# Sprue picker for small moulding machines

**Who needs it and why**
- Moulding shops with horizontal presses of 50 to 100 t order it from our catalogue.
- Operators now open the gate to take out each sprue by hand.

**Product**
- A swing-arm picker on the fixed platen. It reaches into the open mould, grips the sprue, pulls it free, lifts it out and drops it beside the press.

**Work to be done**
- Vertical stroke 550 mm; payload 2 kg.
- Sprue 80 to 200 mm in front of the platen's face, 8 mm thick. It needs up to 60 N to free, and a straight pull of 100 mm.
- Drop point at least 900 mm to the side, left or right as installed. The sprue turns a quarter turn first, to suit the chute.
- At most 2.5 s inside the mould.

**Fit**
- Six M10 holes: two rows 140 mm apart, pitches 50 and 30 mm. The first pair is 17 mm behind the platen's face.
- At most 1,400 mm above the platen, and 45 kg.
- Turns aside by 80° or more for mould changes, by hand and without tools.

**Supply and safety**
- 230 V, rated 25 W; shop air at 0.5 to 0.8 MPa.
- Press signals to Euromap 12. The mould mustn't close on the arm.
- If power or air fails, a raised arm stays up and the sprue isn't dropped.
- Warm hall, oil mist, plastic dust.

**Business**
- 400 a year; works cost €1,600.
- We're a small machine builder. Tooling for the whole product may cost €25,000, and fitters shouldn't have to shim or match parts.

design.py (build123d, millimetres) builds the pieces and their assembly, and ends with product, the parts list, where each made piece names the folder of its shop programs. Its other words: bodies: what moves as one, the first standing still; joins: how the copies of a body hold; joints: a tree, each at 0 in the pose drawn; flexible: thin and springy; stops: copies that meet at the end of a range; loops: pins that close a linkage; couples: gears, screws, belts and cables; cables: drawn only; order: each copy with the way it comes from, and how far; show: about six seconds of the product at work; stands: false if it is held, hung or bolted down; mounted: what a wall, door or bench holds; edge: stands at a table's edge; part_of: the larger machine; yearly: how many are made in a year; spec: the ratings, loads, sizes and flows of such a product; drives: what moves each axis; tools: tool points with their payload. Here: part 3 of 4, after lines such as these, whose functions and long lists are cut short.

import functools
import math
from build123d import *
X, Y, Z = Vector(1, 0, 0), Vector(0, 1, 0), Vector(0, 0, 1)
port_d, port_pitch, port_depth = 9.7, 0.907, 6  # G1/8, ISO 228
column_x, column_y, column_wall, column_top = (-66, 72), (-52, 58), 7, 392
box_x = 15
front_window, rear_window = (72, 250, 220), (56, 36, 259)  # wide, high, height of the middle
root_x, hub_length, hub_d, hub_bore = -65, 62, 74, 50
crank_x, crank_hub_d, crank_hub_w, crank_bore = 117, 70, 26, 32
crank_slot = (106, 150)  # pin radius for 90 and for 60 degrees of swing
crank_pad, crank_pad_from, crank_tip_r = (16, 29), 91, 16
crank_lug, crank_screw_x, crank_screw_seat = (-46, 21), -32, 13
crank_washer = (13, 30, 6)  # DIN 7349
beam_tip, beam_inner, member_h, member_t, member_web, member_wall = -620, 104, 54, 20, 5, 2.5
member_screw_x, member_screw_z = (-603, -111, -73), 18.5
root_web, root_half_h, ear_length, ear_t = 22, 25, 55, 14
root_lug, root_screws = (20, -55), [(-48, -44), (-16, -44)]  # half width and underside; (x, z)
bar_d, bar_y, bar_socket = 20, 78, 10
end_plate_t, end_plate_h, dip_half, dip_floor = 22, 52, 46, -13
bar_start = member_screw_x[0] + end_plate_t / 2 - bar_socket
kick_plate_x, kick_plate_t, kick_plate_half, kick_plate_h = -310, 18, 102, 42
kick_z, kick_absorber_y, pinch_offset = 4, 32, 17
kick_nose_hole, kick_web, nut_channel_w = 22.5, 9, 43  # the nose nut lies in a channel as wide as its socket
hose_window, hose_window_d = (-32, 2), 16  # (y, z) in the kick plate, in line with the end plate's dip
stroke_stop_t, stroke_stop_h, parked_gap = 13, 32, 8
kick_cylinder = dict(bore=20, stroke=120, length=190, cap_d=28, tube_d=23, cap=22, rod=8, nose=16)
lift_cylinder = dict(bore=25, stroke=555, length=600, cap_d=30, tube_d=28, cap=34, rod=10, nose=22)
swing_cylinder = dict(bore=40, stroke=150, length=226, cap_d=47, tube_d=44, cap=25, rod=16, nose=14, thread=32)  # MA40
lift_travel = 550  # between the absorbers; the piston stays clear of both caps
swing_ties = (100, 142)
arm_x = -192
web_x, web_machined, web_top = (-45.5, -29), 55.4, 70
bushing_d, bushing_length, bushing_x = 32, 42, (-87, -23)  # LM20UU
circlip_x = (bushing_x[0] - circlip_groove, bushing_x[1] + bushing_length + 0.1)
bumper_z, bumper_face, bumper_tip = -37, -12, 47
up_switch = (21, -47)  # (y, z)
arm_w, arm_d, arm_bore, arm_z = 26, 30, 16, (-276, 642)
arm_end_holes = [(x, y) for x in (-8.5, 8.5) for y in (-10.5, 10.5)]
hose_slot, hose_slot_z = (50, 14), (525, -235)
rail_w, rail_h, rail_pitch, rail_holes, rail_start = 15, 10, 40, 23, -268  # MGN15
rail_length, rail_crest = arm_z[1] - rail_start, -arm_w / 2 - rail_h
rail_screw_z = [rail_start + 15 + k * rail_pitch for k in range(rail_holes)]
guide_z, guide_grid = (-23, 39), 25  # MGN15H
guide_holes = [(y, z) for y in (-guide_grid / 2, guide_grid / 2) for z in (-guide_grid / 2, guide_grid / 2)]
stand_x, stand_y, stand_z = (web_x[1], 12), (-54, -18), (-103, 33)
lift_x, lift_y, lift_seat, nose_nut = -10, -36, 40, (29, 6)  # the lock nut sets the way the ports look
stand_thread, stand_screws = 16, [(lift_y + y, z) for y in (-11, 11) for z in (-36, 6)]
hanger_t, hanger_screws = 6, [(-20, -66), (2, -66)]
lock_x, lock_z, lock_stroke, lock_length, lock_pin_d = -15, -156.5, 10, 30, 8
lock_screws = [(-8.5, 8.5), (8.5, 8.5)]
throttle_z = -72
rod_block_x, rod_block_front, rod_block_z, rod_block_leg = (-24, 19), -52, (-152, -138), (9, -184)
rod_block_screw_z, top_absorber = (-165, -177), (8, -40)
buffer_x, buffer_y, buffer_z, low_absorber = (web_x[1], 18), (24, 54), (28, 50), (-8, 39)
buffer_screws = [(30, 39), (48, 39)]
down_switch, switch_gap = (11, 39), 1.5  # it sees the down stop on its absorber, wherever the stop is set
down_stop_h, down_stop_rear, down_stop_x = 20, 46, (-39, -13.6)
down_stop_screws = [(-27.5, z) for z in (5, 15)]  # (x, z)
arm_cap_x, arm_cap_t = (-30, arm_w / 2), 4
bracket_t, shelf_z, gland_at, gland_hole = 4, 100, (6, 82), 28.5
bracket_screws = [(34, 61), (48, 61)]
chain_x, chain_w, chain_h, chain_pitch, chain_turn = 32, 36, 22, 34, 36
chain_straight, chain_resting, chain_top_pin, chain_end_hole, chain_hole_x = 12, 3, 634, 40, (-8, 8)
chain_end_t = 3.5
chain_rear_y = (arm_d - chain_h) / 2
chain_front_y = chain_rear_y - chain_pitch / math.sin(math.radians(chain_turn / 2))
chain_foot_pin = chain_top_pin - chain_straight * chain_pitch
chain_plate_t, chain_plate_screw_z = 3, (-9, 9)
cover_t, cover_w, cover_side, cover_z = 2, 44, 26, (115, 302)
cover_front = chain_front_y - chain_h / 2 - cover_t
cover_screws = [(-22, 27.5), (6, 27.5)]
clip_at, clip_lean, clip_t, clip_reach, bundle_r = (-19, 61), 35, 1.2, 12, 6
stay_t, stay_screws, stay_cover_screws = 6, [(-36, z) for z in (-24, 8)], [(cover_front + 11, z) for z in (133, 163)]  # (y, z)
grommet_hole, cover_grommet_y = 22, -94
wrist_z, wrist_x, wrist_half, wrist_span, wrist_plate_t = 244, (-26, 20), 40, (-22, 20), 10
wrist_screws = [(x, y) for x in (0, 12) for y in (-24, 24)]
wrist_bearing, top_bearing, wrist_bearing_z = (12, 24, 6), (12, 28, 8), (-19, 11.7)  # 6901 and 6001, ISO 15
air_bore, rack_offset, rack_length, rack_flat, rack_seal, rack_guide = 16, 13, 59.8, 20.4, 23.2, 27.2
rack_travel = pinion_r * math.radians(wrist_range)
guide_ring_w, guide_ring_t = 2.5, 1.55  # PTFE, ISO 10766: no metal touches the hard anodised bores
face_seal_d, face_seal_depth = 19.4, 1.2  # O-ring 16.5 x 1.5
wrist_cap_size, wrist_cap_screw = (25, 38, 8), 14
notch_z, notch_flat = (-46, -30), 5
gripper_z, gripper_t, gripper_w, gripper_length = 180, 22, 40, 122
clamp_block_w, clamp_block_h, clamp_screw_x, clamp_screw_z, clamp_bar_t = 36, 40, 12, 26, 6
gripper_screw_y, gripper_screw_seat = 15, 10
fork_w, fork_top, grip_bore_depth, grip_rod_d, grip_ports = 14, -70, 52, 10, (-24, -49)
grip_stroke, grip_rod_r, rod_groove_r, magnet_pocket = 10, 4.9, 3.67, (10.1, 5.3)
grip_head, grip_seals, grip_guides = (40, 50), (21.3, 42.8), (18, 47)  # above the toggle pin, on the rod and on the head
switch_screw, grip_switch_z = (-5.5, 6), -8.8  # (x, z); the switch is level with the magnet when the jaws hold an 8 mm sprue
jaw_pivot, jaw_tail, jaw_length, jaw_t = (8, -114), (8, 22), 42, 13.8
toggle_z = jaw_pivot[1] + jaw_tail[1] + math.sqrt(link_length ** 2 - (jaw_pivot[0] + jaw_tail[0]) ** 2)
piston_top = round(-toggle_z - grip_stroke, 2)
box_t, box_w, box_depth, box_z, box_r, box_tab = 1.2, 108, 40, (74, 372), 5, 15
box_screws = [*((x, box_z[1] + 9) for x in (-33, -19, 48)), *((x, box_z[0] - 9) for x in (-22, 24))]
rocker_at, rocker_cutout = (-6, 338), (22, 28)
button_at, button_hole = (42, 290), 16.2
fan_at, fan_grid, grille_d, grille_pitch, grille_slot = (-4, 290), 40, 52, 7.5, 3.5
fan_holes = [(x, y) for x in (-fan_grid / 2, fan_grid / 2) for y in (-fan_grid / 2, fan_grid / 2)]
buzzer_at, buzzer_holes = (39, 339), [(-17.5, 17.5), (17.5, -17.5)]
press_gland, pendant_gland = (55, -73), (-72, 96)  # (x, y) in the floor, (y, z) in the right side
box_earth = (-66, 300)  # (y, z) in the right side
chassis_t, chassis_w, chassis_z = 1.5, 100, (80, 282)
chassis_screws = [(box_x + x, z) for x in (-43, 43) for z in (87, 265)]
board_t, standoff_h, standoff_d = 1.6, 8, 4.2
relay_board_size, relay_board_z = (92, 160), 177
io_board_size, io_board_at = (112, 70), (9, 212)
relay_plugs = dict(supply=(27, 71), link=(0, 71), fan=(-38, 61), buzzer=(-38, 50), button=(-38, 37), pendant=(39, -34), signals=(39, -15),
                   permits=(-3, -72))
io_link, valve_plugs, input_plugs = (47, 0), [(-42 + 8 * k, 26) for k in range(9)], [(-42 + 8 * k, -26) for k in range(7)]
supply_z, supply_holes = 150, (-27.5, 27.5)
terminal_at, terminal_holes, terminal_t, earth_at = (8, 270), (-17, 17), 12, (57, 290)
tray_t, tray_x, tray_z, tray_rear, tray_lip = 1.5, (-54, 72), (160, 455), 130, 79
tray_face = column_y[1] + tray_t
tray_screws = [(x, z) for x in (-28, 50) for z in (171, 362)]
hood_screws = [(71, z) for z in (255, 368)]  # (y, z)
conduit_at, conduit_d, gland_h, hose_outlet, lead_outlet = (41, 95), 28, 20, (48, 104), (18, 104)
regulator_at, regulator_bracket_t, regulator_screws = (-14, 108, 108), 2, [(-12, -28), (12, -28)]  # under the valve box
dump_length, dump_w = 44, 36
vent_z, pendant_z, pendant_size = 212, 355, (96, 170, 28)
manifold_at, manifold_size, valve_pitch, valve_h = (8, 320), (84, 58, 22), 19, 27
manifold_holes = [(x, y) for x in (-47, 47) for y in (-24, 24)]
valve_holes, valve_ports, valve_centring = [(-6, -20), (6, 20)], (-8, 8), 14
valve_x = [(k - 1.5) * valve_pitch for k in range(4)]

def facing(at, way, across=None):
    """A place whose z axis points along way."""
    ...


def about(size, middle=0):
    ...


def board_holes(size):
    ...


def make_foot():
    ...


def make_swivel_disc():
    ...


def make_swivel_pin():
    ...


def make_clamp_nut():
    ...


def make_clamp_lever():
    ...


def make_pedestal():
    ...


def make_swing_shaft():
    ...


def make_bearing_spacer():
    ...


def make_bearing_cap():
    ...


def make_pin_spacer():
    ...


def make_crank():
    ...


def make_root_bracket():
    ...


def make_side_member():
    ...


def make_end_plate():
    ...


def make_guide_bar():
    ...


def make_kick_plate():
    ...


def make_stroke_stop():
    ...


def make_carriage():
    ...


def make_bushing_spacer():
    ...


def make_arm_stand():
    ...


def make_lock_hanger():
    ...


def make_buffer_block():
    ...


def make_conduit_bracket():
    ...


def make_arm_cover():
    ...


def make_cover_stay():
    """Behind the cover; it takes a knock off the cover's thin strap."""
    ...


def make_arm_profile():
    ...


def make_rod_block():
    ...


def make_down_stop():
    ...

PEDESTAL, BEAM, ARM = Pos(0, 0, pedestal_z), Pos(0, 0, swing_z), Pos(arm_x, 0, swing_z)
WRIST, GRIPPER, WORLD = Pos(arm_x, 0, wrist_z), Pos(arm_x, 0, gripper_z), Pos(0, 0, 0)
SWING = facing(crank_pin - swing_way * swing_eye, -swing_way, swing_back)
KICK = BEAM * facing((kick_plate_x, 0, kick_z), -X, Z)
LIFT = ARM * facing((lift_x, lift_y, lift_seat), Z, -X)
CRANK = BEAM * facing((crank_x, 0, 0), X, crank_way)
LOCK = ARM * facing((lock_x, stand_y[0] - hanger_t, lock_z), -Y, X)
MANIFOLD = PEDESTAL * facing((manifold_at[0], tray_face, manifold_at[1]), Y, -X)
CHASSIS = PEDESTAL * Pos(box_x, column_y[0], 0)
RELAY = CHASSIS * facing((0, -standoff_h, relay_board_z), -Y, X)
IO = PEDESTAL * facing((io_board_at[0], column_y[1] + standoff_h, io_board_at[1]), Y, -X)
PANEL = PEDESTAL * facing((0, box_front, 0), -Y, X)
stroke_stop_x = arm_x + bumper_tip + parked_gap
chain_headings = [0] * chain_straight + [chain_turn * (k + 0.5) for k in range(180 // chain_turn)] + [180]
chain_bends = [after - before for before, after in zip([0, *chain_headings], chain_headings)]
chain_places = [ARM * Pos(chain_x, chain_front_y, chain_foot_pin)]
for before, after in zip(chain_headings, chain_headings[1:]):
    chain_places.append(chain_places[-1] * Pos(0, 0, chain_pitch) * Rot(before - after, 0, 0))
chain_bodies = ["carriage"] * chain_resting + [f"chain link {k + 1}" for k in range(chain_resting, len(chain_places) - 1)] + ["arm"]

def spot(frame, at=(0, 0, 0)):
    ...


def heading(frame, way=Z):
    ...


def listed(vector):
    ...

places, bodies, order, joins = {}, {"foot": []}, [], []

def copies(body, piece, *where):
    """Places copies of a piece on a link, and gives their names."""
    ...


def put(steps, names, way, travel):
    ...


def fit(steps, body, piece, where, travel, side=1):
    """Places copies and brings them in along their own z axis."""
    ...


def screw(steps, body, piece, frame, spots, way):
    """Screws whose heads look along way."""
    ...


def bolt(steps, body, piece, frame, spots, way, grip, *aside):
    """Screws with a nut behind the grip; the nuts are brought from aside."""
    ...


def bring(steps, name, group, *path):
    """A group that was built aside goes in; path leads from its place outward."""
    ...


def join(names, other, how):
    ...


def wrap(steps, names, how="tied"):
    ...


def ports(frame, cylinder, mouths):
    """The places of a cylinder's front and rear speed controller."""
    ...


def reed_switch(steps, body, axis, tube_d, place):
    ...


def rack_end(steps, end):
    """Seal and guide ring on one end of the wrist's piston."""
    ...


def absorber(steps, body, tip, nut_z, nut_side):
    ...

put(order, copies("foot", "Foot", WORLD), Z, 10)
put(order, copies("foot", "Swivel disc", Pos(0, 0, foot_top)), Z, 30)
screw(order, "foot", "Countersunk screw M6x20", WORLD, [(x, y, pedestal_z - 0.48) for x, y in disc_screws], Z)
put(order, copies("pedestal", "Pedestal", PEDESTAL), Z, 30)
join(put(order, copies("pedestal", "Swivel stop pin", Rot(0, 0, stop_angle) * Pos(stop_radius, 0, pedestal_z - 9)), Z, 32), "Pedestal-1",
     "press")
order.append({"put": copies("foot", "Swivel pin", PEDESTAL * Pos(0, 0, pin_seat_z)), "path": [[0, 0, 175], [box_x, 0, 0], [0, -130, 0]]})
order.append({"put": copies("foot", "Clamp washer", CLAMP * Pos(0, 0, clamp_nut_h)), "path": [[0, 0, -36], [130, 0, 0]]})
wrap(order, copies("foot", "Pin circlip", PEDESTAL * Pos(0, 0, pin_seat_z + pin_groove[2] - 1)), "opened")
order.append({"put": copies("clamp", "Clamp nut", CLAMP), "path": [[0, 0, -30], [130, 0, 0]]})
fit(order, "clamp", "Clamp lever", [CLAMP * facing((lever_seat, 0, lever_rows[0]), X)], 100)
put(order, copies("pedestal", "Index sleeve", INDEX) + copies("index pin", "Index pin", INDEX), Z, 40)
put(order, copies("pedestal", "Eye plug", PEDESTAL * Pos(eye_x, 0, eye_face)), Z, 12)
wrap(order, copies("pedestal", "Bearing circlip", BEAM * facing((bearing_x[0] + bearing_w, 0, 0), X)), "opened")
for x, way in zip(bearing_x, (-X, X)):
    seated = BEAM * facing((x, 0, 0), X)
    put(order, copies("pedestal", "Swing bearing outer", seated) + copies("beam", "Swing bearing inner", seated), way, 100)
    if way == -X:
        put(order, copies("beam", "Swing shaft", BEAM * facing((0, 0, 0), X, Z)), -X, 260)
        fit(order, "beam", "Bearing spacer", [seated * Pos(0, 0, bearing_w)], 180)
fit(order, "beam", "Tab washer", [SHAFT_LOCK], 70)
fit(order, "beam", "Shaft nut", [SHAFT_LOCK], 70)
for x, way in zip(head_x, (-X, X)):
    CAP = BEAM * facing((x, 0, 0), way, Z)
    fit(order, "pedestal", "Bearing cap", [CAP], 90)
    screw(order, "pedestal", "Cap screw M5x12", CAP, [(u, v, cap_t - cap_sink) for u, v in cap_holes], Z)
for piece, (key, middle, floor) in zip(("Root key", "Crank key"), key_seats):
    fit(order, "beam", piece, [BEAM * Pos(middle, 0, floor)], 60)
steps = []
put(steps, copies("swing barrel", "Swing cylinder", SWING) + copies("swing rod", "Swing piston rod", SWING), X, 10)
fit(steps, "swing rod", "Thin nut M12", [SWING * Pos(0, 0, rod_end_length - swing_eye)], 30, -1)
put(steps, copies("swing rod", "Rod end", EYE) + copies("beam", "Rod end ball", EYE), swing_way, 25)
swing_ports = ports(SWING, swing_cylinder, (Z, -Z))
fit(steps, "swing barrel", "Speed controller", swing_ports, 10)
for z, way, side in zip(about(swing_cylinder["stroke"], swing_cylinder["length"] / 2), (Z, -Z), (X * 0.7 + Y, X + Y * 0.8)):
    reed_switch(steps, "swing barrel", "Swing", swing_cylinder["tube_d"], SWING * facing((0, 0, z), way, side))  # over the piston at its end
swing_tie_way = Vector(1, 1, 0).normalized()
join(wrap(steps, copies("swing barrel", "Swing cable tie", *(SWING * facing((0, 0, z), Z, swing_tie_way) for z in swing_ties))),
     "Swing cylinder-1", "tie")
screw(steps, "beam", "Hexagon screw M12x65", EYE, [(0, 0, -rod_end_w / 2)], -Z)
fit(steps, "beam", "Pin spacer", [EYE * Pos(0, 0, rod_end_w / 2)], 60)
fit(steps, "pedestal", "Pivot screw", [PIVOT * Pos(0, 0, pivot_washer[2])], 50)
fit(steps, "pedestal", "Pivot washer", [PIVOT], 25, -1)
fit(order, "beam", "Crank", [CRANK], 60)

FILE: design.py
screw(order, "beam", "Cap screw M8x30", CRANK, [(crank_screw_x, -crank_screw_seat, crank_hub_w / 2)], -Y)
fit(order, "beam", "Crank washer", [CRANK * Pos(crank_slot[0], 0, crank_pad[1])], 30)
fit(order, "beam", "Crank nut", [CRANK * Pos(crank_slot[0], 0, crank_pad[1] + crank_washer[2])], 30)  # 35 N m, on pads masked from the powder

# Beam root, bars and carriage
ROOT = BEAM * Pos(root_x, 0, 0)
put(order, copies("beam", "Root bracket", ROOT), -X, 80)
screw(order, "beam", "Cap screw M8x35", ROOT, [(x, 3 - root_lug[0], z) for x, z in root_screws], -Y)
join(["Crank-1", "Root bracket-1"], "Swing shaft-1", "clamp")
fit(order, "beam", "Guide bar", [BEAM * facing((bar_start, y, 0), X) for y in about(2 * bar_y)], 80, -1)
screw(order, "beam", "Set screw M6x12", ROOT, [(-root_web / 2 - 3, y, bar_d / 2 + 12) for y in about(2 * bar_y)], Z)
STOP = BEAM * Pos(stroke_stop_x, -bar_y, 0)
join(put(order, copies("beam", "Stroke stop", STOP), -X, 500), "Guide bar-1", "clamp")
screw(order, "beam", "Cap screw M6x30", STOP, [(stroke_stop_t / 2, -pinch_offset, stroke_stop_h / 2)], Z)
steps = []
put(steps, copies("carriage", "Carriage", ARM), X, 10)
for piece, x in (("Circlip", circlip_x[0]), ("Ball bushing", bushing_x[0]), ("Bushing spacer", bushing_x[0] + bushing_length),
                 ("Ball bushing", bushing_x[1]), ("Circlip", circlip_x[1])):
    pair = copies("carriage", piece, *(ARM * facing((x, y, 0), X) for y in about(2 * bar_y)))
    wrap(steps, pair, "opened") if piece == "Circlip" else put(steps, pair, X, 100)
put(steps, copies("carriage", "Buffer block", ARM), X, 60)
screw(steps, "carriage", "Cap screw M6x25", ARM, [(web_x[0], y, z) for y, z in buffer_screws], -X)
landing_z = arm_z[1] - down_stop_h - lift_travel
absorber(steps, "carriage", ARM * facing((*low_absorber, landing_z), Z, X), buffer_z[1] - landing_z, 1)
DOWN_SWITCH = ARM * Pos(*down_switch, landing_z - switch_gap)
fit(steps, "carriage", "Arm-down switch", [DOWN_SWITCH], 50)
fit(steps, "carriage", "Switch nut", [ARM * facing((*down_switch, buffer_z[0]), -Z)], 15)
absorber(steps, "carriage", ARM * facing((bumper_tip, -bar_y, bumper_z), X, Y), bumper_face - bumper_tip, 1)

# The arm on its rail
arm_steps = []
put(arm_steps, copies("arm", "Arm profile", ARM), X, 10)
put(arm_steps, copies("arm", "Guide rail", ARM * Pos(-arm_w / 2, 0, rail_start)), -X, 20)
screw(arm_steps, "arm", "Cap screw M3x10", ARM, [(rail_crest + 4.5, 0, z) for z in rail_screw_z], -X)
put(arm_steps, copies("carriage", "Guide block", *(ARM * Pos(-arm_w / 2, 0, z) for z in guide_z)), -Z, 360)
DOWN = ARM * Pos(0, 0, arm_z[1] - down_stop_h)
put(arm_steps, copies("arm", "Down stop", DOWN), Y, 30)
put(arm_steps, copies("arm", "Stop jaw", DOWN), -Y, 30)
screw(arm_steps, "arm", "Cap screw M5x60", DOWN, [(x, down_stop_rear, z) for x, z in down_stop_screws], Y)
put(arm_steps, copies("arm", "Arm cap", ARM * Pos(0, 0, arm_z[1])), Z, 20)
screw(arm_steps, "arm", "Cap screw M4x12", ARM, [(x, y, arm_z[1] + arm_cap_t) for x, y in arm_end_holes], Z)
DOG, dog_steps = ARM * facing((0, arm_d / 2, up_switch[1]), Y, Z), []  # what the arm-up switch sees
fit(dog_steps, "arm", "Nut M5", [DOG], 10)
screw(dog_steps, "arm", "Cap screw M5x12", DOG, [(0, 0, 4.7)], Z)
bring(arm_steps, "switch dog", dog_steps, Y * 15)
TOP = ARM * Pos(0, arm_d / 2, chain_top_pin - chain_end_hole)
put(arm_steps, copies("arm", "Chain plate", TOP), Y, 40)
screw(arm_steps, "arm", "Button screw M5x10", TOP, [(0, chain_plate_t, z) for z in chain_plate_screw_z], Y)
put(arm_steps, copies("arm", "Rod block", ARM), -Y, 20)
screw(arm_steps, "arm", "Cap screw M5x16", ARM, [(0, -arm_d / 2 - rod_block_leg[0], z) for z in rod_block_screw_z], -Y)
absorber(arm_steps, "arm", ARM * facing((*top_absorber, stand_z[0]), Z, X), rod_block_z[0] - 7 - stand_z[0], -1)
bring(steps, "arm", arm_steps, X * 100)
screw(steps, "carriage", "Cap screw M3x20", ARM, [(web_x[0], y, z + middle) for y, z in guide_holes for middle in guide_z], -X)
put(steps, copies("arm", "Thin nut M10", ARM * Pos(lift_x, lift_y, rod_block_z[1])), -Y, 40)
lift_steps, nose_steps = [], []
put(lift_steps, copies("carriage", "Arm stand", ARM), X, 10)
put(nose_steps, copies("carriage", "Lift cylinder", LIFT) + copies("arm", "Lift piston rod", LIFT), Z, 10)
lift_ports = ports(LIFT, lift_cylinder, (Z, -Z))
fit(nose_steps, "carriage", "Speed controller", lift_ports, 20)
fit(nose_steps, "carriage", "Nose nut", [ARM * Pos(lift_x, lift_y, stand_z[1])], 200, -1)
bring(lift_steps, "lift cylinder", nose_steps, Z * 200)
bring(steps, "lift drive", lift_steps, Z * 60, X * 120)
screw(steps, "carriage", "Cap screw M6x25", ARM, [(web_x[0], y, z) for y, z in stand_screws], -X)
# The piston passes this switch 58 before the end of its travel: an early cue for the press's ejector
reed_switch(steps, "carriage", "Lift", lift_cylinder["tube_d"], LIFT * facing((0, 0, 83), Z, X + Y * 0.5))
lift_tie_way = Vector(1, -0.3, 0).normalized()
join(wrap(steps, copies("carriage", "Lift cable tie", *(LIFT * facing((0, 0, 207 + 141 * k), Z, lift_tie_way) for k in range(3)))),
     "Lift cylinder-1", "tie")
put(steps, copies("carriage", "Lock hanger", ARM * Pos(0, stand_y[0], 0)), -Z, 150)
screw(steps, "carriage", "Cap screw M5x12", ARM, [(x, stand_y[0] - hanger_t, z) for x, z in hanger_screws], -Y)
put(steps, copies("carriage", "Lock cylinder", LOCK) + copies("lock pin", "Lock pin", LOCK), -Y, 60)
screw(steps, "carriage", "Cap screw M4x35", LOCK, [(x, y, lock_length) for x, y in lock_screws], Z)
lock_port = LOCK * facing((15.5, 0, 7), X, Y)
fit(steps, "carriage", "Elbow M5", [lock_port], 10)
THROTTLE = ARM * facing((stand_x[0], lift_y + 11, throttle_z), -X, Z)
fit(steps, "carriage", "Lock throttle", [THROTTLE], 40)
screw(steps, "carriage", "Cap screw M4x12", THROTTLE, [(0, 0, 6)], Z)
UP_SWITCH = ARM * facing((-5.5, *up_switch), X, Y)
fit(steps, "carriage", "Arm-up switch", [UP_SWITCH], 60, -1)
fit(steps, "carriage", "Switch nut", [ARM * facing((web_x[0], *up_switch), -X)], 30)
JOINT = ARM * facing((web_x[0], 0, kick_z), -X)
fit(steps, "carriage", "Floating joint", [JOINT], 40)
put(steps, copies("carriage", "Conduit bracket", ARM), -X, 90)
screw(steps, "carriage", "Cap screw M5x16", ARM, [(web_x[0] - bracket_t, y, z) for y, z in bracket_screws], -X)
ARM_GLAND = ARM * Pos(*gland_at, shelf_z)
fit(steps, "carriage", "Conduit gland", [ARM_GLAND], 20)
fit(steps, "carriage", "Ring nut", [ARM_GLAND * Pos(0, 0, -bracket_t - 6)], 20, -1)
put(steps, copies("carriage", "Cover stay", ARM * Pos(stand_x[1], 0, 0)), X, 30)
screw(steps, "carriage", "Button screw M6x16", ARM, [(stand_x[1] + stay_t, y, z) for y, z in stay_screws], X)
cover_steps = []
put(cover_steps, copies("carriage", "Arm cover", ARM), Y, 10)
CLIP = ARM * facing((clip_at[0], stand_y[0] - cover_t, clip_at[1]), -Y, X.rotate(Axis.Y, -clip_lean))
join(fit(cover_steps, "carriage", "Clinch nut", [CLIP * facing((0, 0, -cover_t), -Z)], 6), "Arm cover-1", "press")
fit(cover_steps, "carriage", "Hose clip", [CLIP], 10)
screw(cover_steps, "carriage", "Button screw M4x6", CLIP, [(0, 0, clip_t)], Z)
bring(steps, "arm cover", cover_steps, Y * -8, Z * 3, Y * -80)
screw(steps, "carriage", "Button screw M4x8", ARM, [(stand_x[1] - cover_t, y, z) for y, z in stay_cover_screws], -X)
screw(steps, "carriage", "Bright button screw M5x10", ARM, [(x, stand_y[0] - cover_t, z) for x, z in cover_screws], -Y)
wrap(steps, copies("carriage", "Cover grommet", ARM * Pos(chain_x, cover_grommet_y, cover_z[0])), "opened")
chain = copies("carriage", "Chain fixed end", chain_places[0] * Pos(0, 0, -chain_end_hole - 6))
for body, place in zip(chain_bodies, chain_places):
    chain += copies(body, "Chain moving end" if body == "arm" else "Chain link", place)
for link in chain:  # the side plates are sprung over the pins of the link before
    wrap(steps, [link], "opened")
bolt(steps, "carriage", "Button screw M4x10", ARM, [(chain_x + x, cover_front, chain_foot_pin - chain_end_hole) for x in chain_hole_x], -Y,
     cover_t + chain_end_t, Y * 20, X * 100)
bolt(steps, "arm", "Button screw M4x10", TOP, [(chain_x + x, chain_plate_t, 0) for x in chain_hole_x], Y, chain_plate_t + chain_end_t,
     Z * -30)
bring(order, "carriage and arm", steps, X * -480)

# Kick drive; then the frame is closed
steps = []
PLATE = BEAM * Pos(kick_plate_x, 0, 0)
put(steps, copies("kick plate", "Kick plate", PLATE), X, 10)
put(steps, copies("kick plate", "Kick cylinder", KICK) + copies("carriage", "Kick piston rod", KICK), -X, 70)
fit(steps, "kick plate", "Nose nut", [PLATE * facing((kick_web, 0, kick_z), X, Y)], 40)  # ports up, so that they pass the end plate
absorber(steps, "kick plate", ARM * facing((web_x[0], kick_absorber_y, 0), X, Z), kick_plate_x + kick_plate_t - arm_x - web_x[0], 1)
fit(steps, "carriage", "Thin nut M8", [JOINT * Pos(0, 0, 44)], 20, -1)
kick_ports = ports(KICK, kick_cylinder, (Z - Y * 0.5, -Z))
fit(steps, "kick plate", "Kick speed controller", kick_ports, 10)
kick_tie_way = Vector(1, -0.8, 0).normalized()
join(wrap(steps, copies("kick plate", "Kick cable tie", *(KICK * facing((0, 0, z), Z, kick_tie_way) for z in (56, 136)))),
     "Kick cylinder-1", "tie")
bring(order, "kick drive", steps, X * -400)
screw(order, "kick plate", "Cap screw M6x35", PLATE, [(kick_plate_t / 2, y, kick_plate_h / 2) for y in about(2 * (bar_y + pinch_offset))],
      Z)
END = BEAM * Pos(member_screw_x[0], 0, 0)
put(order, copies("beam", "End plate", END), -X, 30)
screw(order, "beam", "Cap screw M8x20", END, [(6 - end_plate_t / 2, y, 0) for y in about(2 * bar_y)], -X)
for turn in (180, 0):
    SIDE = ROOT * Rot(turn, 0, 0) * Pos(0, beam_inner, 0)
    put(order, copies("beam", "Side member", SIDE), heading(SIDE, Y), 40)
    screw(order, "beam", "Cap screw M6x16", SIDE, [(x - root_x, member_web, z) for x in member_screw_x for z in about(2 * member_screw_z)],
          Y)

# Wrist
WRIST_TOP = WRIST * Pos(0, 0, wrist_span[1])
put(order, copies("arm", "Wrist plate", WRIST_TOP), -Z, 20)
screw(order, "arm", "Cap screw M4x16", WRIST_TOP, [(x, y, 4.5) for x, y in arm_end_holes], -Z)
steps, rack_steps = [], []
put(steps, copies("arm", "Wrist housing", WRIST), Z, 10)
RACK = WRIST * facing((-rack_offset, rack_travel / 2, 0), Y, X)
put(rack_steps, copies("wrist rack", "Rack piston", RACK), Y, 10)
rack_ends = [RACK, RACK * Rot(180, 0, 0)]
rack_end(rack_steps, rack_ends[0])
for end in rack_ends:
    join(fit(rack_steps, "wrist rack", "Wrist bumper", [end * Pos(0, 0, rack_length / 2)], 10), "Rack piston-1", "glue")
for level, z in zip(("Lower", "Upper"), wrist_bearing_z):
    put(steps, copies("arm", f"{level} wrist bearing outer", WRIST * Pos(0, 0, z)) + copies("gripper", f"{level} wrist bearing inner",
            WRIST * Pos(0, 0, z)), Z, 45)
    join([f"{level} wrist bearing inner-1"], "Pinion shaft-1", "press")
    if z < 0:
        bring(steps, "rack piston", rack_steps, Y * 70)
        # The piston is pushed through for its other rings, so that no ring passes the pinion's window
        rack_end(steps, rack_ends[1])
        put(steps, copies("gripper", "Pinion shaft", WRIST), Z, 80)
wrist_ports = []
for way in (-Y, Y):
    LID = WRIST * facing(Vector(-rack_offset, 0, 0) + way * wrist_half, way, X)
    fit(steps, "arm", "Face O-ring", [LID * Pos(0, 0, -face_seal_depth / 2)], 10)
    fit(steps, "arm", "Wrist cap", [LID], 10)
    screw(steps, "arm", "Cap screw M4x16", LID, [(0, y, wrist_cap_size[2]) for y in about(2 * wrist_cap_screw)], Z)
    wrist_ports.append(LID * Pos(0, 0, wrist_cap_size[2]) * Rot(0, 0, -25 * way.Y))
    fit(steps, "arm", "Wrist speed controller", wrist_ports[-1:], 10)
bring(order, "wrist", steps, Z * -30)
screw(order, "arm", "Cap screw M5x20", WRIST_TOP, [(x, y, wrist_plate_t) for x, y in wrist_screws], Z)

# Gripper
steps, piston_steps = [], []
put(steps, copies("gripper", "Gripper body", GRIPPER), Z, 10)
TOGGLE = GRIPPER * Pos(0, 0, toggle_z)
put(piston_steps, copies("grip piston", "Gripper piston", TOGGLE), Z, 10)
for part, seal_z, ring_z in zip(("Rod", "Piston"), grip_seals, grip_guides):
    wrap(piston_steps, copies("grip piston", f"{part} O-ring", TOGGLE * Pos(0, 0, seal_z)), "opened")
    wrap(piston_steps, copies("grip piston", f"{part} guide ring", TOGGLE * Pos(0, 0, ring_z - guide_ring_w / 2)), "opened")
join(fit(piston_steps, "grip piston", "Piston magnet", [TOGGLE * Pos(0, 0, piston_top - magnet_pocket[1])], 10), "Gripper piston-1", "glue")
bring(steps, "gripper piston", piston_steps, Z * 100)
jaw_sides = {"rear": GRIPPER, "front": GRIPPER * Rot(0, 0, 180)}
tail_pin = Vector(0, jaw_pivot[0] + jaw_tail[0], jaw_pivot[1] + jaw_tail[1])
for side, frame in jaw_sides.items():
    jaw_steps = []
    jaw = put(jaw_steps, copies(f"{side} jaw", "Jaw", frame * Pos(0, *jaw_pivot)), Z, 10)
    join(fit(jaw_steps, f"{side} jaw", "Tail pin", [frame * facing(tail_pin - X * (jaw_t / 2 - 0.2), X)], 20), jaw[0], "press")
    fit(jaw_steps, f"{side} link", "Toggle link", [frame * facing((0.1, 0, toggle_z), X, tail_pin - Z * toggle_z)], 20)
    bring(steps, f"{side} jaw", jaw_steps, heading(frame, Y) * 40)
    join(fit(steps, "gripper", "Jaw pin", [frame * facing((-gripper_t / 2, *jaw_pivot), X)], 30), "Gripper body-1", "press")
join(fit(steps, "grip piston", "Toggle pin", [TOGGLE * facing((-grip_rod_d / 2, 0, 0), X)], 30), "Gripper piston-1", "press")
fit(steps, "gripper", "Face O-ring", [GRIPPER * Pos(0, 0, -face_seal_depth / 2)], 10)
fit(steps, "gripper", "Clamp block", [GRIPPER], 10)
screw(steps, "gripper", "Cap screw M4x20", GRIPPER, [(0, y, gripper_screw_seat) for y in about(2 * gripper_screw_y)], Z)
GRIP_SWITCH = GRIPPER * Pos(gripper_t / 2, 0, grip_switch_z)
put(steps, copies("gripper", "Grip switch", GRIP_SWITCH) + copies("gripper", "Grip switch strap", GRIPPER), -Y, 30)
screw(steps, "gripper", "Cap screw M4x8", GRIPPER, [(switch_screw[0], -gripper_w / 2 - 1, switch_screw[1])], -Y)
grip_fittings = [GRIPPER * facing((0, -gripper_w / 2, z), -Y, X + Z) for z in grip_ports]
fit(steps, "gripper", "Elbow M5", grip_fittings, 10)
bring(order, "gripper", steps, Z * -35)
BAR = GRIPPER * facing((0, -notch_flat, clamp_screw_z), -Y, X)
fit(order, "gripper", "Clamp bar", [BAR], 40)
screw(order, "gripper", "Cap screw M5x16", BAR, [(x, 0, clamp_bar_t) for x in about(2 * clamp_screw_x)], Z)

# Valve box
steps = []
put(steps, copies("pedestal", "Valve tray", PEDESTAL), Y, 10)
join(fit(steps, "pedestal", "Standoff", [IO * Pos(x, y, -standoff_h) for x, y in board_holes(io_board_size)], 12, -1), "Valve tray-1",
     "press")
for x, way in zip(tray_x, (X, -X)):
    join(fit(steps, "pedestal", "Clinch nut", [PEDESTAL * facing(Vector(x, y, z) + way * tray_t, way) for y, z in hood_screws], 6),
         "Valve tray-1", "press")
wrap(steps, copies("pedestal", "Tray grommet", PEDESTAL * facing((box_x, column_y[1], rear_window[2]), Y),
                   *(PEDESTAL * Pos(*at, tray_z[0]) for at in (hose_outlet, lead_outlet))), "opened")
bring(order, "valve tray", steps, Y * 80)
screw(order, "pedestal", "Button screw M5x10", PEDESTAL, [(x, tray_face, z) for x, z in tray_screws], Y)
fit(order, "pedestal", "IO board", [IO], 80)
screw(order, "pedestal", "Button screw M3x6", IO, [(x, y, board_t) for x, y in board_holes(io_board_size)], Z)
steps = []
fit(steps, "pedestal", "Manifold", [MANIFOLD], 10)
valves = dict(zip(("swing", "lift", "kick", "grip"), (MANIFOLD * Pos(x, 0, manifold_size[2]) for x in valve_x)))
outlets = {axis: [valve * Pos(0, y, valve_h) * Rot(0, 0, turn) for y, turn in zip(valve_ports, (-90, 90))]
           for axis, valve in valves.items()}
for axis, valve in valves.items():
    fit(steps, "pedestal", "Double solenoid valve" if axis == "grip" else "Solenoid valve", [valve], 50)
    screw(steps, "pedestal", "Cap screw M3x35", valve, [(x, y, valve_h) for x, y in valve_holes], Z)
    fit(steps, "pedestal", {"swing": "Twin elbow", "grip": "Elbow 4"}.get(axis, "Elbow 6"), outlets[axis], 20)
inlet = MANIFOLD * facing((-manifold_size[0] / 2, 0, manifold_size[2] / 2), -X, -Y)
fit(steps, "pedestal", "Check elbow", [inlet], 10)
EXHAUST = MANIFOLD * facing((manifold_size[0] / 2, 0, manifold_size[2] / 2), X, Y)
fit(steps, "pedestal", "Port plug", [EXHAUST], 10)
fit(steps, "pedestal", "Silencer", [EXHAUST * Pos(x, 0, 0) for x in (-13, 13)], 30)
bring(order, "valve bank", steps, Y * 90)
screw(order, "pedestal", "Cap screw M4x12", MANIFOLD, [(x, y, 3.5) for x, y in manifold_holes], Z)
BOX_GLAND, REGULATOR = PEDESTAL * Pos(*conduit_at, tray_z[1]), PEDESTAL * Pos(regulator_at)
fit(order, "pedestal", "Conduit gland", [BOX_GLAND], 20)
fit(order, "pedestal", "Ring nut", [BOX_GLAND * Pos(0, 0, -tray_t - 6)], 15, -1)
put(order, copies("pedestal", "Regulator bracket", REGULATOR), Y, 90)
screw(order, "pedestal", "Button screw M5x10", REGULATOR,
      [(x, column_y[1] - regulator_at[1] + regulator_bracket_t, z) for x, z in regulator_screws], Y)
steps = []
put(steps, copies("pedestal", "Filter regulator", REGULATOR), Z, 10)
DUMP = REGULATOR * facing((20, 0, -21), X, -Z)
PRESSURE, dump_outlet = DUMP * facing((0, dump_w / 2, 16), Y, Z), DUMP * facing((0, 0, dump_length), Z, -X)
for piece, place in (("Dump valve", DUMP), ("Pressure switch", PRESSURE), ("Inlet tee", dump_outlet)):
    fit(steps, "pedestal", piece, [place], 10)
bring(order, "air supply", steps, Z * -42, Y * 100)
order.append({"put": copies("pedestal", "Ring nut", REGULATOR * Pos(0, 0, regulator_bracket_t)), "path": [[0, 0, 40], [0, 70, 0]]})
put(order, copies("pedestal", "Valve cover", PEDESTAL), Y, 90)
for x, way in zip(tray_x, (-X, X)):
    screw(order, "pedestal", "Button screw M4x6", PEDESTAL, [Vector(x, y, z) + way * box_t for y, z in hood_screws], way)
PENDANT = PEDESTAL * facing((sum(tray_x) / 2, tray_rear + 1 + box_t, pendant_z), Y, -X)  # parked behind the valve box
put(order, copies("pedestal", "Hand controller", PENDANT) + copies("pedestal", "Stop button", PENDANT * Pos(0, 62, pendant_size[2])), Y, 20)
join(["Hand controller-1"], "Valve cover-1", "magnet")

# Control box
steps = []
put(steps, copies("pedestal", "Chassis plate", CHASSIS), Y, 10)
join(fit(steps, "pedestal", "Standoff", [RELAY * Pos(x, y, -standoff_h) for x, y in board_holes(relay_board_size)], 12, -1),
     "Chassis plate-1", "press")
put(steps, copies("pedestal", "Power unit", CHASSIS * Pos(0, 0, supply_z)), Y, 20)
screw(steps, "pedestal", "Button screw M3x6", CHASSIS, [(0, -chassis_t, supply_z + z) for z in supply_holes], -Y)
TERMINAL = CHASSIS * facing((terminal_at[0], -chassis_t, terminal_at[1]), -Y, X)
fit(steps, "pedestal", "Mains terminal", [TERMINAL], 20)
screw(steps, "pedestal", "Button screw M3x8", TERMINAL, [(x, 0, -chassis_t) for x in terminal_holes], -Z)
fit(steps, "pedestal", "Relay board", [RELAY], 20)
screw(steps, "pedestal", "Button screw M3x6", RELAY, [(x, y, board_t) for x, y in board_holes(relay_board_size)], Z)
bring(order, "chassis", steps, Y * -120)
screw(order, "pedestal", "Button screw M4x8", PEDESTAL, [(x, column_y[0] - chassis_t, z) for x, z in chassis_screws], -Y)
fit(order, "pedestal", "Earth screw", [PEDESTAL * facing((earth_at[0], column_y[0], earth_at[1]), -Y)], 12)
MAINS_PLUG = TERMINAL * Pos(0, 0, terminal_t)  # every mains lead of the box ends in it; it is plugged in as the box goes on

fit(order, "pedestal", "Mains plug", [MAINS_PLUG], 20)
steps = []
put(steps, copies("pedestal", "Control box", PEDESTAL), Y, 10)
ROCKER, BUTTON, FAN, BUZZER = (PANEL * Pos(at) for at in (rocker_at, button_at, fan_at, buzzer_at))
put(steps, copies("pedestal", "Mains switch", ROCKER) + copies("pedestal", "Mains rocker", ROCKER), -Y, 30)
joins.append(["Mains switch-1", "Control box-1", "snap"])
fit(steps, "pedestal", "Start button", [BUTTON], 30)
fit(steps, "pedestal", "Panel nut", [BUTTON * facing((0, 0, -box_t), -Z)], 45)
for piece, frame, holes, size, lug in (("Fan", FAN, fan_holes, "Button screw M3x16", 10),
                                       ("Buzzer", BUZZER, buzzer_holes, "Button screw M3x8", 3)):
    fit(steps, "pedestal", piece, [frame * Pos(0, 0, -box_t)], 45, -1)
    bolt(steps, "pedestal", size, frame, [(x, y, 0) for x, y in holes], Z, box_t + lug, Y * 40)
BOX_EARTH = PEDESTAL * facing((box_x + box_w / 2, *box_earth), X, Z)
bolt(steps, "pedestal", "Button screw M4x10", BOX_EARTH, [(0, 0, 0)], Z, box_t, Y * 40)
PRESS_GLAND, PENDANT_GLAND = PEDESTAL * facing((*press_gland, box_z[0]), -Z, Y), PEDESTAL * facing((box_x + box_w / 2, *pendant_gland), X,
        Z)
for gland in (PRESS_GLAND, PENDANT_GLAND):
    fit(steps, "pedestal", "Cable gland", [gland], 12)
    fit(steps, "pedestal", "Panel nut", [gland * facing((0, 0, -box_t), -Z, X)], 8)
bring(order, "control box", steps, Y * -80)
screw(order, "pedestal", "Cap screw M4x8", PEDESTAL, [(x, column_y[0] - box_t, z) for x, z in box_screws], -Y)

# ======== Hoses and cables
# Air, 0.49 MPa: inlet barb, filter regulator, pressure switch, dump valve, tee. From the tee to the drop lock, and through a check valve to the manifold.
#   Valves 1 to 3 (5/3, closed centre) feed swing and wrist, lift, and kick; valve 4 (5/2, it keeps its side) the gripper.
# Stop: with no current the three valves shut, so every axis halts where it is, and the jaws stay shut. The dump valve vents the drop lock,
#   which springs out while the lift still carries the arm. The valves' hand buttons let the trapped air off for setting.
# Start: the lift is fed upward first; the lock's throttle holds its pin out until the arm is carried.
# 230 V, 0.3 A: from the press cable by the mains plug to the fuse, through both poles of the rocker and the plug again to the power unit;
#   pedestal, box and power unit each have an earth lead.
# 24 V, 0.9 A of 1.9: from the power unit to relay board J1. It feeds fan (J6), buzzer (J7), button (J8), hand controller (J3) and switches.
# 24 V behind the stop, 0.55 A with five coils on: through the hand controller's stop button (J3) and the relays that the press's stop and gate
#   hold in (K6, K7) to the permit relays; then over J4 and through the pressure switch to every valve coil. No chip lies in this chain.
# 5 V, 40 mA: a regulator on the relay board, for the controller chip and RS-232.
# Valve coils: IO board J2 to J9, by a transistor each; dump valve: J10. Swung out, swung in, air pressure, arm low, arm down, arm up, sprue held: J11 to J17.
# Press signals (mould open, gate, automatic, stop) and four permit contacts for up to 250 V: relay board J2 and J5,
#   by the press cable. The mould's closing permit also runs through K5, which only the arm-up or the swung-out switch holds in.
#   The press's contacts float: J2.5 feeds them with 24 V, 35 mA (Euromap 12 pins 16, 11 and 9), and J2.1 to 4 take pins 2, 3, 10 and 1.
# Stop to the press: the stop button alone holds K8 in, whose floating contact (J5) lies in the press's stop chain, Euromap 12 pins 19 and 27.
# Plugs: JST VH for the 24 V inlet, Micro-Fit for the hand controller (5 pins) and the pressure switch (2 pins), JST XH for the other 24 V leads.
cables = []


def via(body, frame, at, way):
    return body, spot(frame, at), heading(frame, way).normalized()


def out_of(body, fitting, mouth=(16, 0, 9)):
    return via(body, fitting, mouth, X)


def into(body, fitting, mouth=(16, 0, 9)):
    return via(body, fitting, mouth, -X)


def lay(d, *points, finish="black rubber"):
    cables.append({"d": d, "finish": finish, "through": [[body, listed(at), listed(way)] for body, at, way in points]})


def beside(points, radius, angle, side=Y):
    """The way of one line in a bundle that follows points."""
    moved = []
    for body, at, way in points:
        side = (side - way * side.dot(way)).normalized()
        moved.append((body, at + (side * math.cos(math.radians(angle)) + way.cross(side) * math.sin(math.radians(angle))) * radius, way))
    return moved


def on_pedestal(*points):
    return [via("pedestal", PEDESTAL, *point) for point in points]


def on_carriage(*points):
    return [via("carriage", ARM, *point) for point in points]


def on_arm(*points):
    return [via("arm", ARM, *point) for point in points]


controller_mouth = (24, 0, 13)
arch = [via("pedestal", BOX_GLAND, (0, 0, gland_h), Z), via("beam", BEAM, (-119, 200, 363), -X),
        via("carriage", ARM_GLAND, (0, 0, gland_h), -Z)]
trunk = [via("pedestal", BOX_GLAND, (0, 0, -12), Z), *arch, via("carriage", ARM_GLAND, (0, 0, -12), -Z),
         *on_carriage(((-36, 84, 46), (-1, 0, -0.3)))]
to_chain = [*on_carriage(((-68, 48, 36), -Y), ((-68, -36, 32), -Y), ((-44, -65, 36), (1, -0.2, 0.3))),
            via("carriage", CLIP, (0, -clip_reach, bundle_r + clip_t + 0.1), X),
            *on_carriage(((6, -70, 66), (1, -0.6, 1)), ((chain_x, cover_grommet_y, cover_z[0]), Z),
                         ((chain_x, chain_front_y + 1.5, chain_foot_pin - 50), Z))]
in_chain = [*(via(body, place, (0, 0, chain_pitch / 2), Z) for body, place in zip(chain_bodies, chain_places)),
            via("arm", chain_places[-1], (0, 1.5, 48), Z)]
in_arm = on_arm(((11, 0, hose_slot_z[0]), (-0.5, 0, -1)), ((0, 0, hose_slot_z[0] - 40), -Z), ((0, 0, hose_slot_z[1] + 35), -Z),
                ((14, 0, hose_slot_z[1] - 5), (0.6, 0, -1)))
plug_top = board_t + 9
wrap(order, copies("carriage", "Hose tie", facing(*to_chain[4][1:], X - Z)))


def to_tool(radius, angle):
    return beside(to_chain, radius, angle, X) + beside(in_chain + in_arm, radius, angle, X)


def past_coils(x):
    return via("pedestal", PEDESTAL, ((x + conduit_at[0]) / 2, 119, 402), ((conduit_at[0] - x) / 80, -0.3, 1))


def from_valve(axis, port, mouth=(16, 0, 9)):
    """The lower port's hose turns up in a bow; both rise behind the upper coils."""
    start = out_of("pedestal", outlets[axis][port], mouth)
    x = start[1].X
    side = 1 if x < 10 else -1
    rise = x + 48 * side
    bow = [] if port else on_pedestal((((x + rise) / 2, 120, 270), side * X), ((rise, 127, 292), Z), ((rise, 127, 345), Z))
    return [start, *bow, past_coils(x if port else rise)]


def from_input(k):
    return via("pedestal", IO, (*input_plugs[k], plug_top), (0, 1, 0.5))


def to_relay_board(plug, way, shift=0):
    return via("pedestal", RELAY, Vector(*relay_plugs[plug], plug_top) + X * shift, way - Z * 0.6)


def up_from_input(k):
    return [from_input(k), *on_pedestal(((-40, 112, 235), Z), ((-40, 112, 350), Z)), past_coils(-40)]


lay(conduit_d, *arch, finish="black plastic")
lay(6, out_of("pedestal", dump_outlet), *on_pedestal(((hose_outlet[0] + 4, hose_outlet[1], tray_z[0]), Z)), into("pedestal", inlet))
# Lift and kick
tied = lift_tie_way * (lift_cylinder["tube_d"] / 2 + 4.1)
# Both lift hoses keep out of the down stop's way
lay(6, *from_valve("lift", 0), *beside(trunk, 8, 0), *on_carriage(((-59, 46, 52), -Y), ((-52, 8, 72), (0, -0.7, 1)), ((-50, -22, 94), (0.5, -1, 0))),
    into("carriage", lift_ports[0], controller_mouth))
lay(6, *from_valve("lift", 1), *beside(trunk, 8, 80),
    *on_carriage(((-60, 46, 59), -Y), ((-52, 12, 86), (0.1, -0.7, 1)), ((-43, -32, 160), (0.2, -0.1, 1))),
    *(via("carriage", LIFT, tied + Z * z, Z) for z in (170, 500)), into("carriage", lift_ports[1], controller_mouth))
tied = kick_tie_way * (kick_cylinder["tube_d"] / 2 + 4.1)
# Both kick hoses hang under the rod in a bow that takes up the stroke. Behind the kick plate's window they keep within the end plate's dip
bow = [*on_carriage(((-86, 47, 8), -Z), ((-86, 47, -20), -Z), ((-84, 10, -52), (0.3, -1, 0)), ((-74, hose_window[0], -22), Z)),
       *(via("kick plate", PLATE, (x, *hose_window), -X) for x in (kick_plate_t + 2, 0))]
bows = [beside(bow, 3.2, angle, X) for angle in (180, 0)]
lay(6, *from_valve("kick", 0), *beside(trunk, 8, 240), *bows[0],
    *(via("kick plate", ARM, *point) for point in (((-152, -41, -2), -X), ((-172, -30, 15), (0, 0.6, 0.8)))),
    into("kick plate", kick_ports[0], controller_mouth))
lay(6, *from_valve("kick", 1), *beside(trunk, 8, 160), *bows[1], *(via("kick plate", KICK, tied + Z * z, Z) for z in (52, 138)),
    into("kick plate", kick_ports[1], controller_mouth))
# Drop lock
lay(4, via("pedestal", dump_outlet, (-16, 0, 9), -X),
    *on_pedestal(((59, 122, 56), Y), ((58, 136, 74), Z), ((42, 124, 126), (-1, -1, 1)), ((lead_outlet[0] + 4, lead_outlet[1], tray_z[0]), Z),
                 ((62, 122, 250), Z), ((62, 122, 390), Z)),
    *beside(trunk, 8, 320), *on_carriage(((-57, 30, 46), -Y), ((-57, -30, 10), -Z)),
    via("carriage", THROTTLE, (14, -10, 21), -X))
lay(4, via("carriage", THROTTLE, (-14, -10, 21), -X), *on_carriage(((-30, -64, -112), (1, -0.4, -0.6))), into("carriage", lock_port))
# Swing and wrist
for port, shift in enumerate((-4, 4)):
    leave = on_pedestal(((hose_outlet[0] - 3, hose_outlet[1] + shift, tray_z[0]), -Z), ((78, 92 + shift, 112), (1, -0.6, 0)))
    start = [out_of("pedestal", outlets["swing"][port]),
             *(on_pedestal(((50, 106, 366), (0.6, -1, 0)), ((60, 90, 340), -Z)) if port else [])]
    lay(6, *start, *leave, into("swing barrel", swing_ports[port], controller_mouth))
    lay(4, *from_valve("swing", port, (16, 0, 17.5)), *beside(trunk, 8, 40 + 80 * port), *to_tool(4, 45 + 270 * port),
        *on_arm(((27, 7 * shift, -272), (-0.1, shift / 4, -0.8))), into("arm", wrist_ports[port]))
    lay(4, *from_valve("grip", port), *beside(trunk, 8, 200 + 80 * port), *to_tool(4, 135 + 90 * port),
        *on_arm(((38, shift, -325), -Z)), into("gripper", grip_fittings[port]))
# Switches
lay(3, *up_from_input(6), *beside(trunk, 2.5, 0), *to_tool(0, 0), *on_arm(((31, -8, -318), -Z)), via("gripper", GRIP_SWITCH, (4, -22.5, 11), (-0.5, 0, -1)))
lay(3, *up_from_input(5), *beside(trunk, 2.5, 90), *on_carriage(((-64, 48, 10), -Z), ((-76, 36, -32), (0, -1, -1))),
    via("carriage", UP_SWITCH, (0, 0, -50), Z))
lay(3, *up_from_input(4), *beside(trunk[:-1], 2.5, 180), *on_carriage(((26, 54, 34), (0, -0.5, -1)), ((19, 44, 8), (-1, -0.7, 0))),
    via("carriage", DOWN_SWITCH, (0, 0, -50), Z))
lay(3, *up_from_input(3), *beside(trunk, 2.5, 270), *on_carriage(((-58, 46, 65), -Y), ((-50, -24, 80), (0.3, -1, 0.3))),
    via("carriage", places["Reed switch"][2], (7, 0, -12), Z))
tied = swing_tie_way * (swing_cylinder["tube_d"] / 2 + 2.7)
for k, along in enumerate(([via("swing barrel", SWING, tied + Z * z, -Z) for z in swing_ties[::-1]], [])):
    lay(3, from_input(k), *on_pedestal(((hose_outlet[0] + 2, hose_outlet[1] + 12 * k - 6, tray_z[0]), -Z), ((92, 76, 104 + 20 * k), (0.6, -1, 0))),
        *along, via("swing barrel", places["Reed switch"][k], (7, 0, 24), -Z))
lay(3, from_input(2), *on_pedestal(((lead_outlet[0], lead_outlet[1] + 5, tray_z[0]), -Z)), via("pedestal", PRESSURE, (0, -7, 10), Y))
# Valve coils, and the link between the boards
for k, (axis, valve, end) in enumerate((axis, valve, end) for axis, valve in valves.items() for end in (1, -1)):
    x = 62 if k < 4 else -44
    round_the_bank = on_pedestal(((x, 108 + k, 270), Z), ((x, 110 + k, 360), Z)) if end > 0 else []
    coil = 58 + valve_centring * (end > 0 and axis != "grip")
    lay(3, via("pedestal", IO, (*valve_plugs[k], plug_top), Z), *round_the_bank, via("pedestal", valve, (0, coil * end, 24), -Z))
lay(3, via("pedestal", IO, (*valve_plugs[8], plug_top), Z),
    *on_pedestal(((lead_outlet[0] - 3, lead_outlet[1] - 3, tray_z[0]), -Z), ((15, 80, 110), -Z), ((17, 80, 70), -Z)),
    via("pedestal", DUMP, (dump_w / 2 + 16, -11, 26), Y))
lay(7, via("pedestal", IO, (*io_link, plug_top), Z),
    *on_pedestal(((-8, 100, 230), (1, 0, 0.6)), ((box_x, column_y[1], rear_window[2]), -Y), ((-10, -40, 294), -Y), ((-8, -72, 268), (0.3, 0, -1))),
    to_relay_board("link", X), finish="grey plastic")
# Mains, 24 V and the front panel
supply = CHASSIS * Pos(0, 11, supply_z + 52)
for x, colour in ((-5, "brown plastic"), (5, "blue plastic")):
    for y in (-6, 6):
        lay(2.5, via("pedestal", MAINS_PLUG, (0.6 * x + y / 4 - 8, 7, 4), Y), *on_pedestal(((x + y / 3, -60, 315), Z)),
            via("pedestal", ROCKER, (x, y, -20), Z), finish=colour)
EARTH = "#7ab82e plastic"
for x, colour in ((-18, "brown plastic"), (-10, "blue plastic"), (-2, EARTH)):
    lay(2.5, via("pedestal", TERMINAL, (x + 4, 10, 5), Y), *on_pedestal(((box_x + x + 10, -48, 292), Y), ((box_x + x, -24, 240), -Z)),
        via("pedestal", supply, (x, 7, -5), -Y), finish=colour)
lay(2.5, via("pedestal", TERMINAL, (21, 4, 8), X), via("pedestal", places["Earth screw"][0], (0, 0, 4), -Z), finish=EARTH)
lay(2.5, via("pedestal", MAINS_PLUG, (15, 4, 4), X), via("pedestal", BOX_EARTH, (0, 0, -10), (1, 0, 0.3)), finish=EARTH)
for x, colour in ((10, "black plastic"), (18, "red plastic")):
    lay(2, via("pedestal", supply, (x, 7, -5), Y), *on_pedestal(((box_x + x + 6, -22, 240), Z), ((box_x + x / 2 + 24, -50, 289), -Y),
        ((box_x + x / 2 + 28, -62, 272), -Z)), to_relay_board("supply", -Y, (x - 14) / 3.2), finish=colour)
for frame, at, way, plug in ((FAN, (0, -25, -6), -Y, "fan"), (BUZZER, (0, -18, -12), -Y, "buzzer"), (BUTTON, (0, -6, -22), -Y, "button")):
    past_the_fan = [] if plug == "fan" else on_pedestal(((26, -84, 296) if plug == "buzzer" else (43, -78, 266), -Z),
            ((14, -83, 244), (-1, 0, -0.6)))
    lay(2.5, via("pedestal", frame, at, way), *past_the_fan, to_relay_board(plug, -Y))
lay(5, via("pedestal", PRESS_GLAND, (0, 0, -8), -Z), *on_pedestal(((60, -84, 125), Z), ((60, -82, 245), Z)),
    via("pedestal", MAINS_PLUG, (15, -3, 5), -X))
for plug in ("signals", "permits"):
    lay(4, via("pedestal", PRESS_GLAND, (0, 0, -8), -Z), to_relay_board(plug, -X), finish="grey plastic")
lay(5, via("pedestal", PENDANT_GLAND, (0, 0, -8), -Z), to_relay_board("pendant", Y), finish="grey plastic")
lay(10, via("pedestal", PRESS_GLAND, (0, 0, 25), Z),
    *on_pedestal(((66, -94, 0), -Z), ((74, -92, -32), X), ((82, -76, 10), Z), ((82, -52, 96), Z), ((79, -48, 170), Z),
                 ((78, -52, 250), Z), ((90, -52, 330), Z), ((103, -32, 400), Z), ((100, 0, 444), Y),
    ((104, 32, 400), -Z), ((146, 44, 250), -Z), ((153, 40, 110), -Z), ((134, 26, 10), (-0.4, -0.6, -1)), ((112, -36, -14), (-0.4, -1, -0.15)),
        ((86, -82, -28), (-0.5, -1, 0)), ((78, -100, 10), Z), ((78, -86, 170), Z), ((80, -66, 320), Z), ((108, -36, 410), Z),
                 ((110, 0, 440), Y),
    ((112, 34, 400), -Z), ((138, 56, 250), -Z), ((146, 52, 110), -Z), ((140, 8, 46), (0, -1, -0.5)), ((119, -78, 16), (0, -0.6, -1)),
        ((131, -96, -70), (0.3, 0, -1))))
lay(7, via("pedestal", PENDANT_GLAND, (0, 0, 25), Z),
    *on_pedestal(((112, -76, 60), -Z), ((88, -94, -26), -X), ((72, -106, 20), Z), ((74, -98, 170), Z), ((78, -78, 320), Z),
                 ((104, -42, 412), Z), ((106, 0, 451), Y),
    ((110, 44, 400), -Z), ((122, 66, 250), -Z), ((122, 72, 90), -Z), ((90, 130, 20), (-1, 1, 0)), ((20, 162, 130), Z)),
    via("pedestal", PENDANT, (0, -pendant_size[1] / 2, pendant_size[2] / 2), Y))


def chain_pose(lift):
    """The drag chain's hinge angles when the arm is down by lift: its bow rolls along at half speed and keeps its width."""
    middle, narrow, wide = chain_straight + 90 / chain_turn - lift / (2 * chain_pitch), 2, 3
    for _ in range(24):
        half = (narrow + wide) / 2
        headings = [90 + 90 * max(-1, min(1, (k + 0.5 - middle) / half)) for k in range(len(chain_headings) - 1)]
        width = sum(chain_pitch * math.sin(math.radians(a)) for a in headings)
        narrow, wide = (half, wide) if width < chain_rear_y - chain_front_y else (narrow, half)
    return {chain_bodies[k]: round(headings[k] - headings[k - 1] - chain_bends[k], 2) for k in range(chain_resting + 1, len(headings) - 1)}


def stroke(start, end, swing, count=24, seconds=0.6):
    """The arm goes from start to end at one angle of swing, and the chain rolls with it."""
    lifts = [start + (end - start) * (k + 1) / count for k in range(count)]
    return [{"move": {"swing": swing, "lift": round(lift, 2), **chain_pose(lift)}, "seconds": seconds / count, "steady": True}
            for lift in lifts]


# ======== Words for the list of pieces
A356, AL, PROFILE = "aluminium A356", "aluminium 6061-T6", "aluminium 6063-T6"
S235, C45, SHEET = "mild steel S235", "steel C45", "steel DC01"
WHITE, ANODISED, DARK, ZINC, BLACKENED = "#f1f0ee paint", "aluminium", "black anodised", "zinc steel", "blackened steel"
BLACK, CHAIN_GREY = "black plastic", "#38363c plastic"
SWING_UNIT = "air cylinder MA40, 40 mm bore x 150 stroke, cushioned, rear eye"
KICK_UNIT = "air cylinder, 20 mm bore x 120 stroke"
LIFT_UNIT = "air cylinder, 25 mm bore x 555 stroke, extended rod"
LOCK_UNIT = "compact air cylinder, 16 mm bore x 10 stroke, spring extended"
INDEX_UNIT = "sprung index plunger M12 x 1.5, 6 mm pin"
SWING_BEARING = "sealed ball bearing 6208-2RS, 40 x 80 x 18"
ROD_END = "ball rod end, 12 mm eye, M12 x 1.25"
ABSORBER = "shock absorber M14 x 1.5, 20 J"
RAIL = "profile rail MGN15 x 910 with two MGN15H blocks"
CHAIN = "drag chain 18 x 25, pitch 34, R50, with end brackets"
REED = "reed switch 24 V with band clip"
MAGNETIC = "magnetic switch 24 V, threshold set from 5 to 25 mT, on a slotted strap"
MAINS_SWITCH = "snap-in rocker switch KCD4, two poles, 250 V 16 A, with fully insulated receptacles"
MAINS_TERMINAL = "pluggable terminal block with keyed, latching plug and fuse, 250 V 1 A"
PENDANT_UNIT = "hand controller for pickers, 24 V, RS-232, with latching stop button and a magnet in its back"


def made(folder, material, finish, *threads):
    return {"folder": folder, "material": material, "finish": finish, **({"threads": list(threads)} if threads else {})}


def unit(name, finish, grams, *threads):
    return {"bought": name, "finish": finish, "grams": grams, **({"threads": list(threads)} if threads else {})}


def standard(name, finish=ZINC):
    return {"bought": name, "finish": finish}


def male(d, pitch, z0, z1):
    return {"male": True, "d": d, "pitch": pitch, "from": [0, 0, z0], "to": [0, 0, z1]}


def female(d, pitch, at, way, depth):
    return {"male": False, "d": d, "pitch": pitch, "from": list(at), "to": listed(Vector(at) + way * depth)}


def port_threads(cylinder):
    return [female(port_d, port_pitch, listed(port.position), -X, port_depth + 1) for port in ports(WORLD, cylinder, (Z, Z))]


def joint(name, kind, on, moves, at, axis, span=None, **more):
    return {"name": name, "type": kind, "on": on, "moves": moves, "at": listed(at), "axis": listed(axis),
            **({"range": list(span)} if span else {}), **more}


def placed(piece, shape):
    return [place * shape for place in places[piece]]


air_chambers = [*((port, spot(port, (0, 0, 0.5 - wrist_cap_size[2]))) for port in wrist_ports),
                *((fitting, spot(GRIPPER, (0, 7, z))) for fitting, z in zip(grip_fittings, (grip_ports[0], 1 - grip_bore_depth)))]
STUD = male(port_d, port_pitch, 0, -port_depth)
valve_threads = [female(port_d, port_pitch, (0, y, valve_h), -Z, port_depth + 1) for y in valve_ports]
manifold_threads = [*(female(3, 0.5, (x + u, v, manifold_size[2]), -Z, 9) for x in valve_x for u, v in valve_holes),
                    *(female(port_d, port_pitch, (s * manifold_size[0] / 2, y, manifold_size[2] / 2), -s * X, 7)
                      for s, y in ((-1, 0), (1, -13), (1, 0), (1, 13)))]

if __name__ == "__main__":
    assembly = Compound(children=[
        *placed("Foot", make_foot()),  # Foot
        *placed("Swivel disc", make_swivel_disc()),  # Swivel disc
        *placed("Swivel pin", make_swivel_pin()),  # Swivel pin
        *placed("Clamp nut", make_clamp_nut()),  # Clamp nut
        *placed("Clamp lever", make_clamp_lever()),  # Clamp lever
        *placed("Pedestal", make_pedestal()),  # Pedestal
        *placed("Swing shaft", make_swing_shaft()),  # Swing shaft

        *placed("Bearing spacer", make_bearing_spacer()),  # Bearing spacer
        *placed("Bearing cap", make_bearing_cap()),  # Bearing cap
        *placed("Pin spacer", make_pin_spacer()),  # Pin spacer
        *placed("Crank", make_crank()),  # Crank
        *placed("Root bracket", make_root_bracket()),  # Root bracket
        *placed("Side member", make_side_member()),  # Side member
        *placed("End plate", make_end_plate()),  # End plate
        *placed("Guide bar", make_guide_bar()),  # Guide bar
        *placed("Kick plate", make_kick_plate()),  # Kick plate
        *placed("Stroke stop", make_stroke_stop()),  # Stroke stop
        *placed("Carriage", make_carriage()),  # Carriage
        *placed("Bushing spacer", make_bushing_spacer()),  # Bushing spacer
        *placed("Arm stand", make_arm_stand()),  # Arm stand
        *placed("Lock hanger", make_lock_hanger()),  # Lock hanger
        *placed("Buffer block", make_buffer_block()),  # Buffer block
        *placed("Conduit bracket", make_conduit_bracket()),  # Conduit bracket
        *placed("Arm cover", make_arm_cover()),  # Arm cover
        *placed("Cover stay", make_cover_stay()),  # Cover stay
        *placed("Arm profile", make_arm_profile()),  # Arm profile
        *placed("Rod block", make_rod_block()),  # Rod block
        *placed("Down stop", make_down_stop()),  # Down stop
